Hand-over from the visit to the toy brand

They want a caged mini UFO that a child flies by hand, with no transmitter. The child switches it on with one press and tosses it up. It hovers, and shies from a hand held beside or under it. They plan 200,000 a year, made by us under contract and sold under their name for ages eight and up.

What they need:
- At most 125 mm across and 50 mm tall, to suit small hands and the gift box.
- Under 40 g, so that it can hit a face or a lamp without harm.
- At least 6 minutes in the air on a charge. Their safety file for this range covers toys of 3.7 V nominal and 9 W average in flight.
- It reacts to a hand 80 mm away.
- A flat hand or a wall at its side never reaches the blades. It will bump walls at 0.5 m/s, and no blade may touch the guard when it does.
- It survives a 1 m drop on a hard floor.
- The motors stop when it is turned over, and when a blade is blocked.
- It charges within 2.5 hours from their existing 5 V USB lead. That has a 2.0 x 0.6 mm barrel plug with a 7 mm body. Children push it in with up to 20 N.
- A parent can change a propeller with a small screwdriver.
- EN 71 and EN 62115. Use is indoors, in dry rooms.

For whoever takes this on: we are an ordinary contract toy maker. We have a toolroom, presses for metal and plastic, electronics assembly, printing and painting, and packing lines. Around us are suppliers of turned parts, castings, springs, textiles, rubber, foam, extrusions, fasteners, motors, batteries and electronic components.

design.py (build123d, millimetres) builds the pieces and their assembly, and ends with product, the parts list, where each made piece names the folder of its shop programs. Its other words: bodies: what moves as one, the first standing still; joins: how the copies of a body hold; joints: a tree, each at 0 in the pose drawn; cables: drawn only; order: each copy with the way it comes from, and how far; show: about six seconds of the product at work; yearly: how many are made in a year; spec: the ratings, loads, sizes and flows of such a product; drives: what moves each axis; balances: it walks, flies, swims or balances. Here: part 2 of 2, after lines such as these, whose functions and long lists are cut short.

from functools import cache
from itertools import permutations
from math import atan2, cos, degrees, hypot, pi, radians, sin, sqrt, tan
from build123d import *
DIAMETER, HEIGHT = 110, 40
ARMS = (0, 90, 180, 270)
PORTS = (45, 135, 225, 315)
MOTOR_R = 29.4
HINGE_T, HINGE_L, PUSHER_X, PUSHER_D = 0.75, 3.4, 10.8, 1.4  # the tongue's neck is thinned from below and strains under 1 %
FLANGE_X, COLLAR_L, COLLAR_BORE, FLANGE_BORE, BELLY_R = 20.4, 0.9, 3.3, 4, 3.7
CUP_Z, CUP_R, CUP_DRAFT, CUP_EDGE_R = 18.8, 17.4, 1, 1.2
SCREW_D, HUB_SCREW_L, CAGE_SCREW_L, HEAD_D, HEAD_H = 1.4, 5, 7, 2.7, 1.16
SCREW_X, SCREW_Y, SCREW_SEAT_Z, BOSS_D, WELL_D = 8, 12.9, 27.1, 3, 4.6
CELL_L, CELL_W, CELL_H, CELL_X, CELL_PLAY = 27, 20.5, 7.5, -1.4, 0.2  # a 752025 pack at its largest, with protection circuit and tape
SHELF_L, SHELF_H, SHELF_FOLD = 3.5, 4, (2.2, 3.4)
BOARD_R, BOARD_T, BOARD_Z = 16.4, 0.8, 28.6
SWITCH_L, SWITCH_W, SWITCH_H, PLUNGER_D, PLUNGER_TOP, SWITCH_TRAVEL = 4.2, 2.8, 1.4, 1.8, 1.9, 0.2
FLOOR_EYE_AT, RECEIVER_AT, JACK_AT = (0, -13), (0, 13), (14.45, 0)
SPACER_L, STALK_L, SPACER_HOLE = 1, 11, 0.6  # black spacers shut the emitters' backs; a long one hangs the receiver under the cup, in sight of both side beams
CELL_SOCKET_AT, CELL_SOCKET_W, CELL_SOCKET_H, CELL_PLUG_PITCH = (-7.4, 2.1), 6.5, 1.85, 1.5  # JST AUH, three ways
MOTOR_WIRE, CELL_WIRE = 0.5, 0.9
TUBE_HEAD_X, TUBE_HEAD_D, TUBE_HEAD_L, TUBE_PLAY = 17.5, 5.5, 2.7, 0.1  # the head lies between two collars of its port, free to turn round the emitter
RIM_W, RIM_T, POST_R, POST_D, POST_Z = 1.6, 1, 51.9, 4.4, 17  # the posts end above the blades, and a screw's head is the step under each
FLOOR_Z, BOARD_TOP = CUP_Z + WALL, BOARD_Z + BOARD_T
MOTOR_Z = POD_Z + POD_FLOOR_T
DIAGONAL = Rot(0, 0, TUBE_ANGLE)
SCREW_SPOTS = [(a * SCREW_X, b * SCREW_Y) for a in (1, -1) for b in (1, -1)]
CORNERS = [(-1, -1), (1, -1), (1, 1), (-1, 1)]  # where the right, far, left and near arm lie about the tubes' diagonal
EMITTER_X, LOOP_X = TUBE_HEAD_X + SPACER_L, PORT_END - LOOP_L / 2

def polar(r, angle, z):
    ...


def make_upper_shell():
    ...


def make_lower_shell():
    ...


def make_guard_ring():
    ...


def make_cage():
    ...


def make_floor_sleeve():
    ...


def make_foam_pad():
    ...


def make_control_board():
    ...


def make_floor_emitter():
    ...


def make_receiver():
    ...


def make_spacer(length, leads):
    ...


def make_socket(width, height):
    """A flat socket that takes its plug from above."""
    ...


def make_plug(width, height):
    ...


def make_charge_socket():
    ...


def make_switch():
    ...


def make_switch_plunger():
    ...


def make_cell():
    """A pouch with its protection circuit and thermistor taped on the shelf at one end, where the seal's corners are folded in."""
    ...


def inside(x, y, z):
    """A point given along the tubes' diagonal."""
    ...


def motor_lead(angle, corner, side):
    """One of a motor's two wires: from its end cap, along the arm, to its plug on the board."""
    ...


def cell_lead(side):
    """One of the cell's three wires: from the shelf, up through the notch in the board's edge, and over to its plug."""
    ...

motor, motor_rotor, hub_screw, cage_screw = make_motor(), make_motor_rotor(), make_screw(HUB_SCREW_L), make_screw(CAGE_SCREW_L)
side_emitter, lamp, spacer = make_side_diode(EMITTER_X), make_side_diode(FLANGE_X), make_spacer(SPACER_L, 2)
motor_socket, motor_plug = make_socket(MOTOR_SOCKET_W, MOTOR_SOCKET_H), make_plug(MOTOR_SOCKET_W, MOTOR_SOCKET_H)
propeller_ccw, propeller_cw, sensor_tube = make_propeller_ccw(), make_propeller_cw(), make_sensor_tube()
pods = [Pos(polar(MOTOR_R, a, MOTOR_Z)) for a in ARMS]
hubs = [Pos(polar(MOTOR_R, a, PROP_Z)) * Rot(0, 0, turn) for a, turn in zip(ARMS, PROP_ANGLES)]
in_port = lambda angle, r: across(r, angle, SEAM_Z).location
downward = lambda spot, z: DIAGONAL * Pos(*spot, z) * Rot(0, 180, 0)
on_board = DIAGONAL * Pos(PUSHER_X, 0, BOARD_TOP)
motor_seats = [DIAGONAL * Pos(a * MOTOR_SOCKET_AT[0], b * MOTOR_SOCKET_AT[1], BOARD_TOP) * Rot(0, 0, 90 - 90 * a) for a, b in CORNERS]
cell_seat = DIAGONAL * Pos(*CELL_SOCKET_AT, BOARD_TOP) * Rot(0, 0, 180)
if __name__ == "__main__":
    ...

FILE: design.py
    assembly = Compound(children=[
        Location() * make_lower_shell(),  # Lower shell-1
        Location() * make_upper_shell(),  # Upper shell-1
        Location() * make_guard_ring(),  # Guard ring-1
        Location() * make_cage(),  # Cage-1
        *[place * motor for place in pods[::2]],  # Motor CCW
        *[place * motor for place in pods[1::2]],  # Motor CW
        *[place * motor_rotor for place in pods[::2]],  # Rotor CCW
        *[place * motor_rotor for place in pods[1::2]],  # Rotor CW
        *[place * propeller_ccw for place in hubs[::2]],  # Propeller CCW
        *[place * propeller_cw for place in hubs[1::2]],  # Propeller CW
        DIAGONAL * Pos(CELL_X, 0, FLOOR_Z) * make_cell(),  # Cell-1
        DIAGONAL * Pos(CELL_X + SHELF_L / 2, 0, FLOOR_Z + CELL_H) * make_foam_pad(),  # Foam pad-1
        DIAGONAL * Pos(0, 0, BOARD_Z) * make_control_board(),  # Control board-1
        on_board * make_switch(),  # Tact switch-1
        on_board * make_switch_plunger(),  # Switch plunger-1
        *[place * motor_socket for place in motor_seats],  # Motor socket
        *[place * motor_plug for place in motor_seats],  # Motor plug
        cell_seat * make_socket(CELL_SOCKET_W, CELL_SOCKET_H),  # Cell socket-1
        cell_seat * make_plug(CELL_SOCKET_W, CELL_SOCKET_H),  # Cell plug-1
        *[in_port(a, EMITTER_X) * side_emitter for a in PORTS[1::2]],  # Side emitter
        *[in_port(a, TUBE_HEAD_X) * sensor_tube for a in PORTS[1::2]],  # Sensor tube
        *[place * spacer for place in [*(in_port(a, TUBE_HEAD_X) for a in PORTS[1::2]), downward(FLOOR_EYE_AT, BOARD_Z)]],  # Emitter spacer
        in_port(PORTS[2], FLANGE_X) * lamp,  # Red lamp-1
        in_port(PORTS[0], FLANGE_X) * lamp,  # Green lamp-1
        downward(FLOOR_EYE_AT, BOARD_Z - SPACER_L) * make_floor_emitter(),  # Floor emitter-1
        downward(FLOOR_EYE_AT, BOARD_Z) * make_floor_sleeve(),  # Floor sleeve-1
        downward(RECEIVER_AT, BOARD_Z - STALK_L) * make_receiver(),  # Infrared receiver-1
        downward(RECEIVER_AT, BOARD_Z) * make_spacer(STALK_L, 3),  # Receiver spacer-1
        DIAGONAL * Pos(*JACK_AT, CUP_Z) * make_charge_socket(),  # Charge socket-1
        *[downward(spot, SCREW_SEAT_Z) * hub_screw for spot in SCREW_SPOTS],  # Hub screw
        *[Pos(polar(POST_R, a, POST_Z)) * Rot(0, 180, 0) * cage_screw for a in ARMS],  # Cage screw
    ])

ROTORS = [("right rotor", "CCW-1", 1), ("far rotor", "CW-1", -1), ("left rotor", "CCW-2", 1), ("near rotor", "CW-2", -1)]
SOCKETS = [*(f"Motor socket-{k}" for k in (1, 2, 3, 4)), "Cell socket-1"]
PLUGS = [copy.replace("socket", "plug") for copy in SOCKETS]
SOLDERED = ["Side emitter-1", "Side emitter-2", "Red lamp-1", "Green lamp-1", "Floor emitter-1", "Infrared receiver-1", "Charge socket-1", "Tact switch-1", *SOCKETS]
# The pieces are named as they turn seen from above. A motor is sold by its turn seen from the shaft's end, and the shafts point down.
MOTOR_NAME = "coreless DC motor 0615, 6 x 15 mm, 3.7 V 2.2 W, 55000 rpm, timed {} seen from the shaft's end"
SWITCH_NAME = "tact switch KMR2, 4.2 x 2.8 mm, 2 N, 32 V 50 mA"
EMITTER_NAME = "infrared LED 3 mm, 940 nm, 1.2 V 20 mA, 36 mW/sr in pulses of 0.1 A"
ABOVE, BELOW = [0, 0, 1], [0, 0, -1]


def spin(turns, seconds):
    return {"move": {name: 360 * way * turns for name, _, way in ROTORS}, "seconds": seconds, "steady": True}


product = {
    "name": "Hand-controlled caged UFO quadcopter",
    "yearly": 200000,
    "pieces": {
        "Lower shell": {"folder": "lower_shell", "material": "ABS", "finish": "white plastic"},
        "Upper shell": {"folder": "upper_shell", "material": "ABS", "finish": "white plastic"},
        "Guard ring": {"folder": "guard_ring", "material": "PP", "finish": "white plastic"},
        "Cage": {"folder": "cage", "material": "PP", "finish": "black plastic"},
        "Propeller CCW": {"folder": "propeller_ccw", "material": "PP", "finish": "black plastic"},
        "Propeller CW": {"folder": "propeller_cw", "material": "PP", "finish": "black plastic"},
        "Sensor tube": {"folder": "sensor_tube", "material": "PP", "finish": "black plastic"},
        "Floor sleeve": {"folder": "floor_sleeve", "material": "PVC", "finish": "black plastic"},
        "Foam pad": {"folder": "foam_pad", "material": "foam", "finish": "black foam"},
        "Control board": {"folder": "control_board", "material": "FR4", "finish": "green plastic"},
        "Motor CCW": {"bought": MOTOR_NAME.format("clockwise"), "material": "steel", "finish": "nickel", "grams": 1.5},
        "Rotor CCW": {"bought": MOTOR_NAME.format("clockwise"), "material": "steel", "finish": "steel", "grams": 0.3},
        "Motor CW": {"bought": MOTOR_NAME.format("anticlockwise"), "material": "steel", "finish": "nickel", "grams": 1.5},
        "Rotor CW": {"bought": MOTOR_NAME.format("anticlockwise"), "material": "steel", "finish": "steel", "grams": 0.3},
        "Cell": {"bought": "lithium polymer cell 752025, 3.7 V 300 mAh 25C, 27 x 20.5 x 7.5 mm with protection circuit and 10k thermistor", "finish": "aluminium", "grams": 8},
        "Tact switch": {"bought": SWITCH_NAME, "finish": "steel", "grams": 0.04},
        "Switch plunger": {"bought": SWITCH_NAME, "finish": "black plastic", "grams": 0.01},
        "Side emitter": {"bought": EMITTER_NAME, "finish": "clear", "grams": 0.1},
        "Floor emitter": {"bought": EMITTER_NAME, "finish": "clear", "grams": 0.1},
        "Red lamp": {"bought": "LED lamp 3 mm, clear lens, red, 2 V 20 mA", "finish": "clear", "grams": 0.1},
        "Green lamp": {"bought": "LED lamp 3 mm, clear lens, green, 2.1 V 20 mA", "finish": "clear", "grams": 0.1},  # in the far port
        "Infrared receiver": {"bought": "infrared receiver module, 3 mm dome, 38 kHz, 2.7 to 5.5 V", "finish": "black plastic", "grams": 0.12},
        "Charge socket": {"bought": "upright DC socket for a 2.0 x 0.6 barrel plug, 5 V 0.5 A", "material": "PA6", "finish": "black plastic", "grams": 0.3},
        "Emitter spacer": {"bought": "LED spacer 3.8 x 1 mm, two holes, black nylon", "material": "PA6", "finish": "black plastic", "grams": 0.01},
        "Receiver spacer": {"bought": "LED spacer 3.8 x 11 mm, three holes, black nylon", "material": "PA6", "finish": "black plastic", "grams": 0.13},
        "Motor socket": {"bought": "socket JST ACH BM02B, 2 ways, 2 A", "material": "PA6", "finish": "cream plastic", "grams": 0.03},
        "Motor plug": {"bought": "keyed plug JST ACHR-02V, 2 ways, 2 A, crimped on the motor's lead", "material": "PA6", "finish": "cream plastic", "grams": 0.02},
        "Cell socket": {"bought": "socket JST AUH BM03B, 3 ways, 5 A", "material": "PA6", "finish": "black plastic", "grams": 0.06},
        "Cell plug": {"bought": "keyed plug JST AUHR-03V, 3 ways, 5 A, crimped on the cell's lead", "material": "PA6", "finish": "black plastic", "grams": 0.04},
        "Hub screw": {"bought": f"TAPPING {SCREW_D}x{HUB_SCREW_L}"},
        "Cage screw": {"bought": f"TAPPING {SCREW_D}x{CAGE_SCREW_L}", "finish": "blackened steel"},
    },
    "bodies": {
        "frame": ["Lower shell-1"],
        "plunger": ["Switch plunger-1"],
        **{name: [f"Rotor {copy}", f"Propeller {copy}"] for name, copy, _ in ROTORS},
    },
    "joins": [
        ["Upper shell-1", "Lower shell-1", "snap"],  # eight loops at the ports and eight hooks at the pods, which also trap the guard ring's tongues
        *[[f"Motor {copy}", "Lower shell-1", "press"] for _, copy, _ in ROTORS],
        *[[f"Propeller {copy}", f"Rotor {copy}", "press"] for _, copy, _ in ROTORS],
        *[[copy, "Control board-1", "solder"] for copy in SOLDERED],
        *[[plug, socket, "press"] for plug, socket in zip(PLUGS, SOCKETS)],
        ["Floor sleeve-1", "Floor emitter-1", "glue"],
        ["Foam pad-1", "Cell-1", "glue"],
    ],
    "joints": [
        *[{"name": name, "type": "hinge", "on": "frame", "moves": name, "at": list(polar(MOTOR_R, a, MOTOR_Z)), "axis": ABOVE} for (name, _, _), a in zip(ROTORS, ARMS)],
        {"name": "switch", "type": "slide", "on": "frame", "moves": "plunger", "at": inside(PUSHER_X, 0, BOARD_TOP + SWITCH_H), "axis": BELOW, "range": [0, SWITCH_TRAVEL]},
    ],
    # Direct drive: 0.35 mN m at 30,000 rpm hovers. At 3.7 V a rotor reaches 38,000 rpm with 0.6 mN m and lifts 13 g; peak is while it speeds up.
    "drives": [{"joint": name, "by": [f"Motor {copy}", f"Rotor {copy}"], "rated": 0.0004, "peak": 0.0009, "speed": 38000 * 6, "brake": False} for name, copy, _ in ROTORS],
    "balances": True,
    # Rails: VBAT, 3.7 V from the cell through its protection circuit, 1.9 A hovering and 4.4 A at full throttle, on two 0.9 mm wires to socket J2 (5 A);
    #   +3V0, 100 mA, from regulator U4; VBUS, 5 V 0.2 A, from the charge socket J1 to charger U5, which the controller stops by the pack's thermistor (third wire).
    # Motors: right, far, left and near on low-side MOSFETs Q1 to Q4 with flyback diodes, each on two 0.5 mm wires inside its arm to J3 to J6 (1.1 A at full throttle).
    #   A 50 milliohm shunt under each MOSFET gives the controller 55 mV at full throttle and 160 mV from a jammed motor.
    # Emitters: Q6 to Q8 pulse them in turn with 65 mA from VBAT. A hand 100 mm off a tube returns 3 mW/m2 to the shared receiver, which trips at 0.1 on its axis and at about 1 from the side.
    # Emitters, lamps, receiver and button stand on the board by their own leads; the inertial sensor and barometer are on its I2C bus.
    # Stop: on the button, inversion, a low cell, 0.1 s of a jam, or while VBUS shows the plug in, the controller takes the gate drive away, and pull-downs hold the MOSFETs off. No brakes, no encoders.
    "cables": [
        *[{"d": MOTOR_WIRE, "finish": f"{colour} plastic", "through": motor_lead(a, corner, side)}
          for a, corner, (_, _, way) in zip(ARMS, CORNERS, ROTORS) for side, colour in zip((-1, 1), ("red", "blue") if way > 0 else ("red", "black"))],
        *[{"d": CELL_WIRE, "finish": f"{colour} rubber", "through": cell_lead(side)} for side, colour in ((1, "red"), (0, "white"), (-1, "black"))],
    ],
    "order": [
        {"put": ["Lower shell-1"]},
        *[{"put": [f"Motor {copy}", f"Rotor {copy}"], "from": ABOVE, "travel": 20} for _, copy, _ in ROTORS],
        {"put": ["Cell-1"], "from": ABOVE, "travel": 15},
        {"put": ["Foam pad-1"], "from": ABOVE, "travel": 10},
        {"group": "electronics", "steps": [
            {"put": ["Control board-1"]},
            {"put": ["Tact switch-1", "Switch plunger-1"], "from": ABOVE, "travel": 5},
            {"put": SOCKETS, "from": ABOVE, "travel": 5},
            {"put": ["Emitter spacer-3", "Receiver spacer-1", "Charge socket-1"], "from": BELOW, "travel": 5},
            {"put": ["Floor emitter-1", "Infrared receiver-1"], "from": BELOW, "travel": 15},
            {"put": ["Floor sleeve-1"], "from": BELOW, "travel": 8},
            {"put": ["Red lamp-1", "Green lamp-1"], "from": ABOVE, "travel": 5},
            *[step for k, a in enumerate(PORTS[1::2], 1) for step in (
                {"group": f"eye {k}", "steps": [{"put": [f"Side emitter-{k}"]}, {"put": [f"Emitter spacer-{k}"], "from": list(polar(-1, a, 0)), "travel": 6}]},
                {"put": [f"@eye {k}"], "from": ABOVE, "travel": 5},
                {"put": [f"Sensor tube-{k}"], "from": list(polar(1, a, 0)), "travel": 8},
            )],
        ]},
        {"put": ["@electronics"], "from": ABOVE, "travel": 20},  # the cell's lead stands up in the notch of the board's edge
        {"put": PLUGS[:-1], "from": ABOVE, "travel": 5},
        {"put": PLUGS[-1:], "from": ABOVE, "travel": 5},  # the cell is plugged in last
        {"put": ["Guard ring-1"], "from": ABOVE, "travel": 20},
        {"put": ["Upper shell-1"], "from": ABOVE, "travel": 15},
        {"put": [f"Hub screw-{k}" for k in (1, 2, 3, 4)], "from": BELOW, "travel": 15},
        {"put": [f"Propeller {copy}" for _, copy, _ in ROTORS], "from": BELOW, "travel": 8},
        {"put": ["Cage-1"], "from": BELOW, "travel": 15},
        {"put": [f"Cage screw-{k}" for k in (1, 2, 3, 4)], "from": BELOW, "travel": 12},
    ],
    "show": [{"move": {"switch": SWITCH_TRAVEL}, "seconds": 0.3}, {"move": {"switch": 0}, "seconds": 0.2}, {"light": True, "seconds": 0.3}, spin(1, 1), spin(5, 2), spin(11, 2)],
    "spec": {"size": [DIAMETER, DIAMETER, HEIGHT], "grams": 30, "volts": 3.7, "watts": 9, "run_hours": 0.1},
}
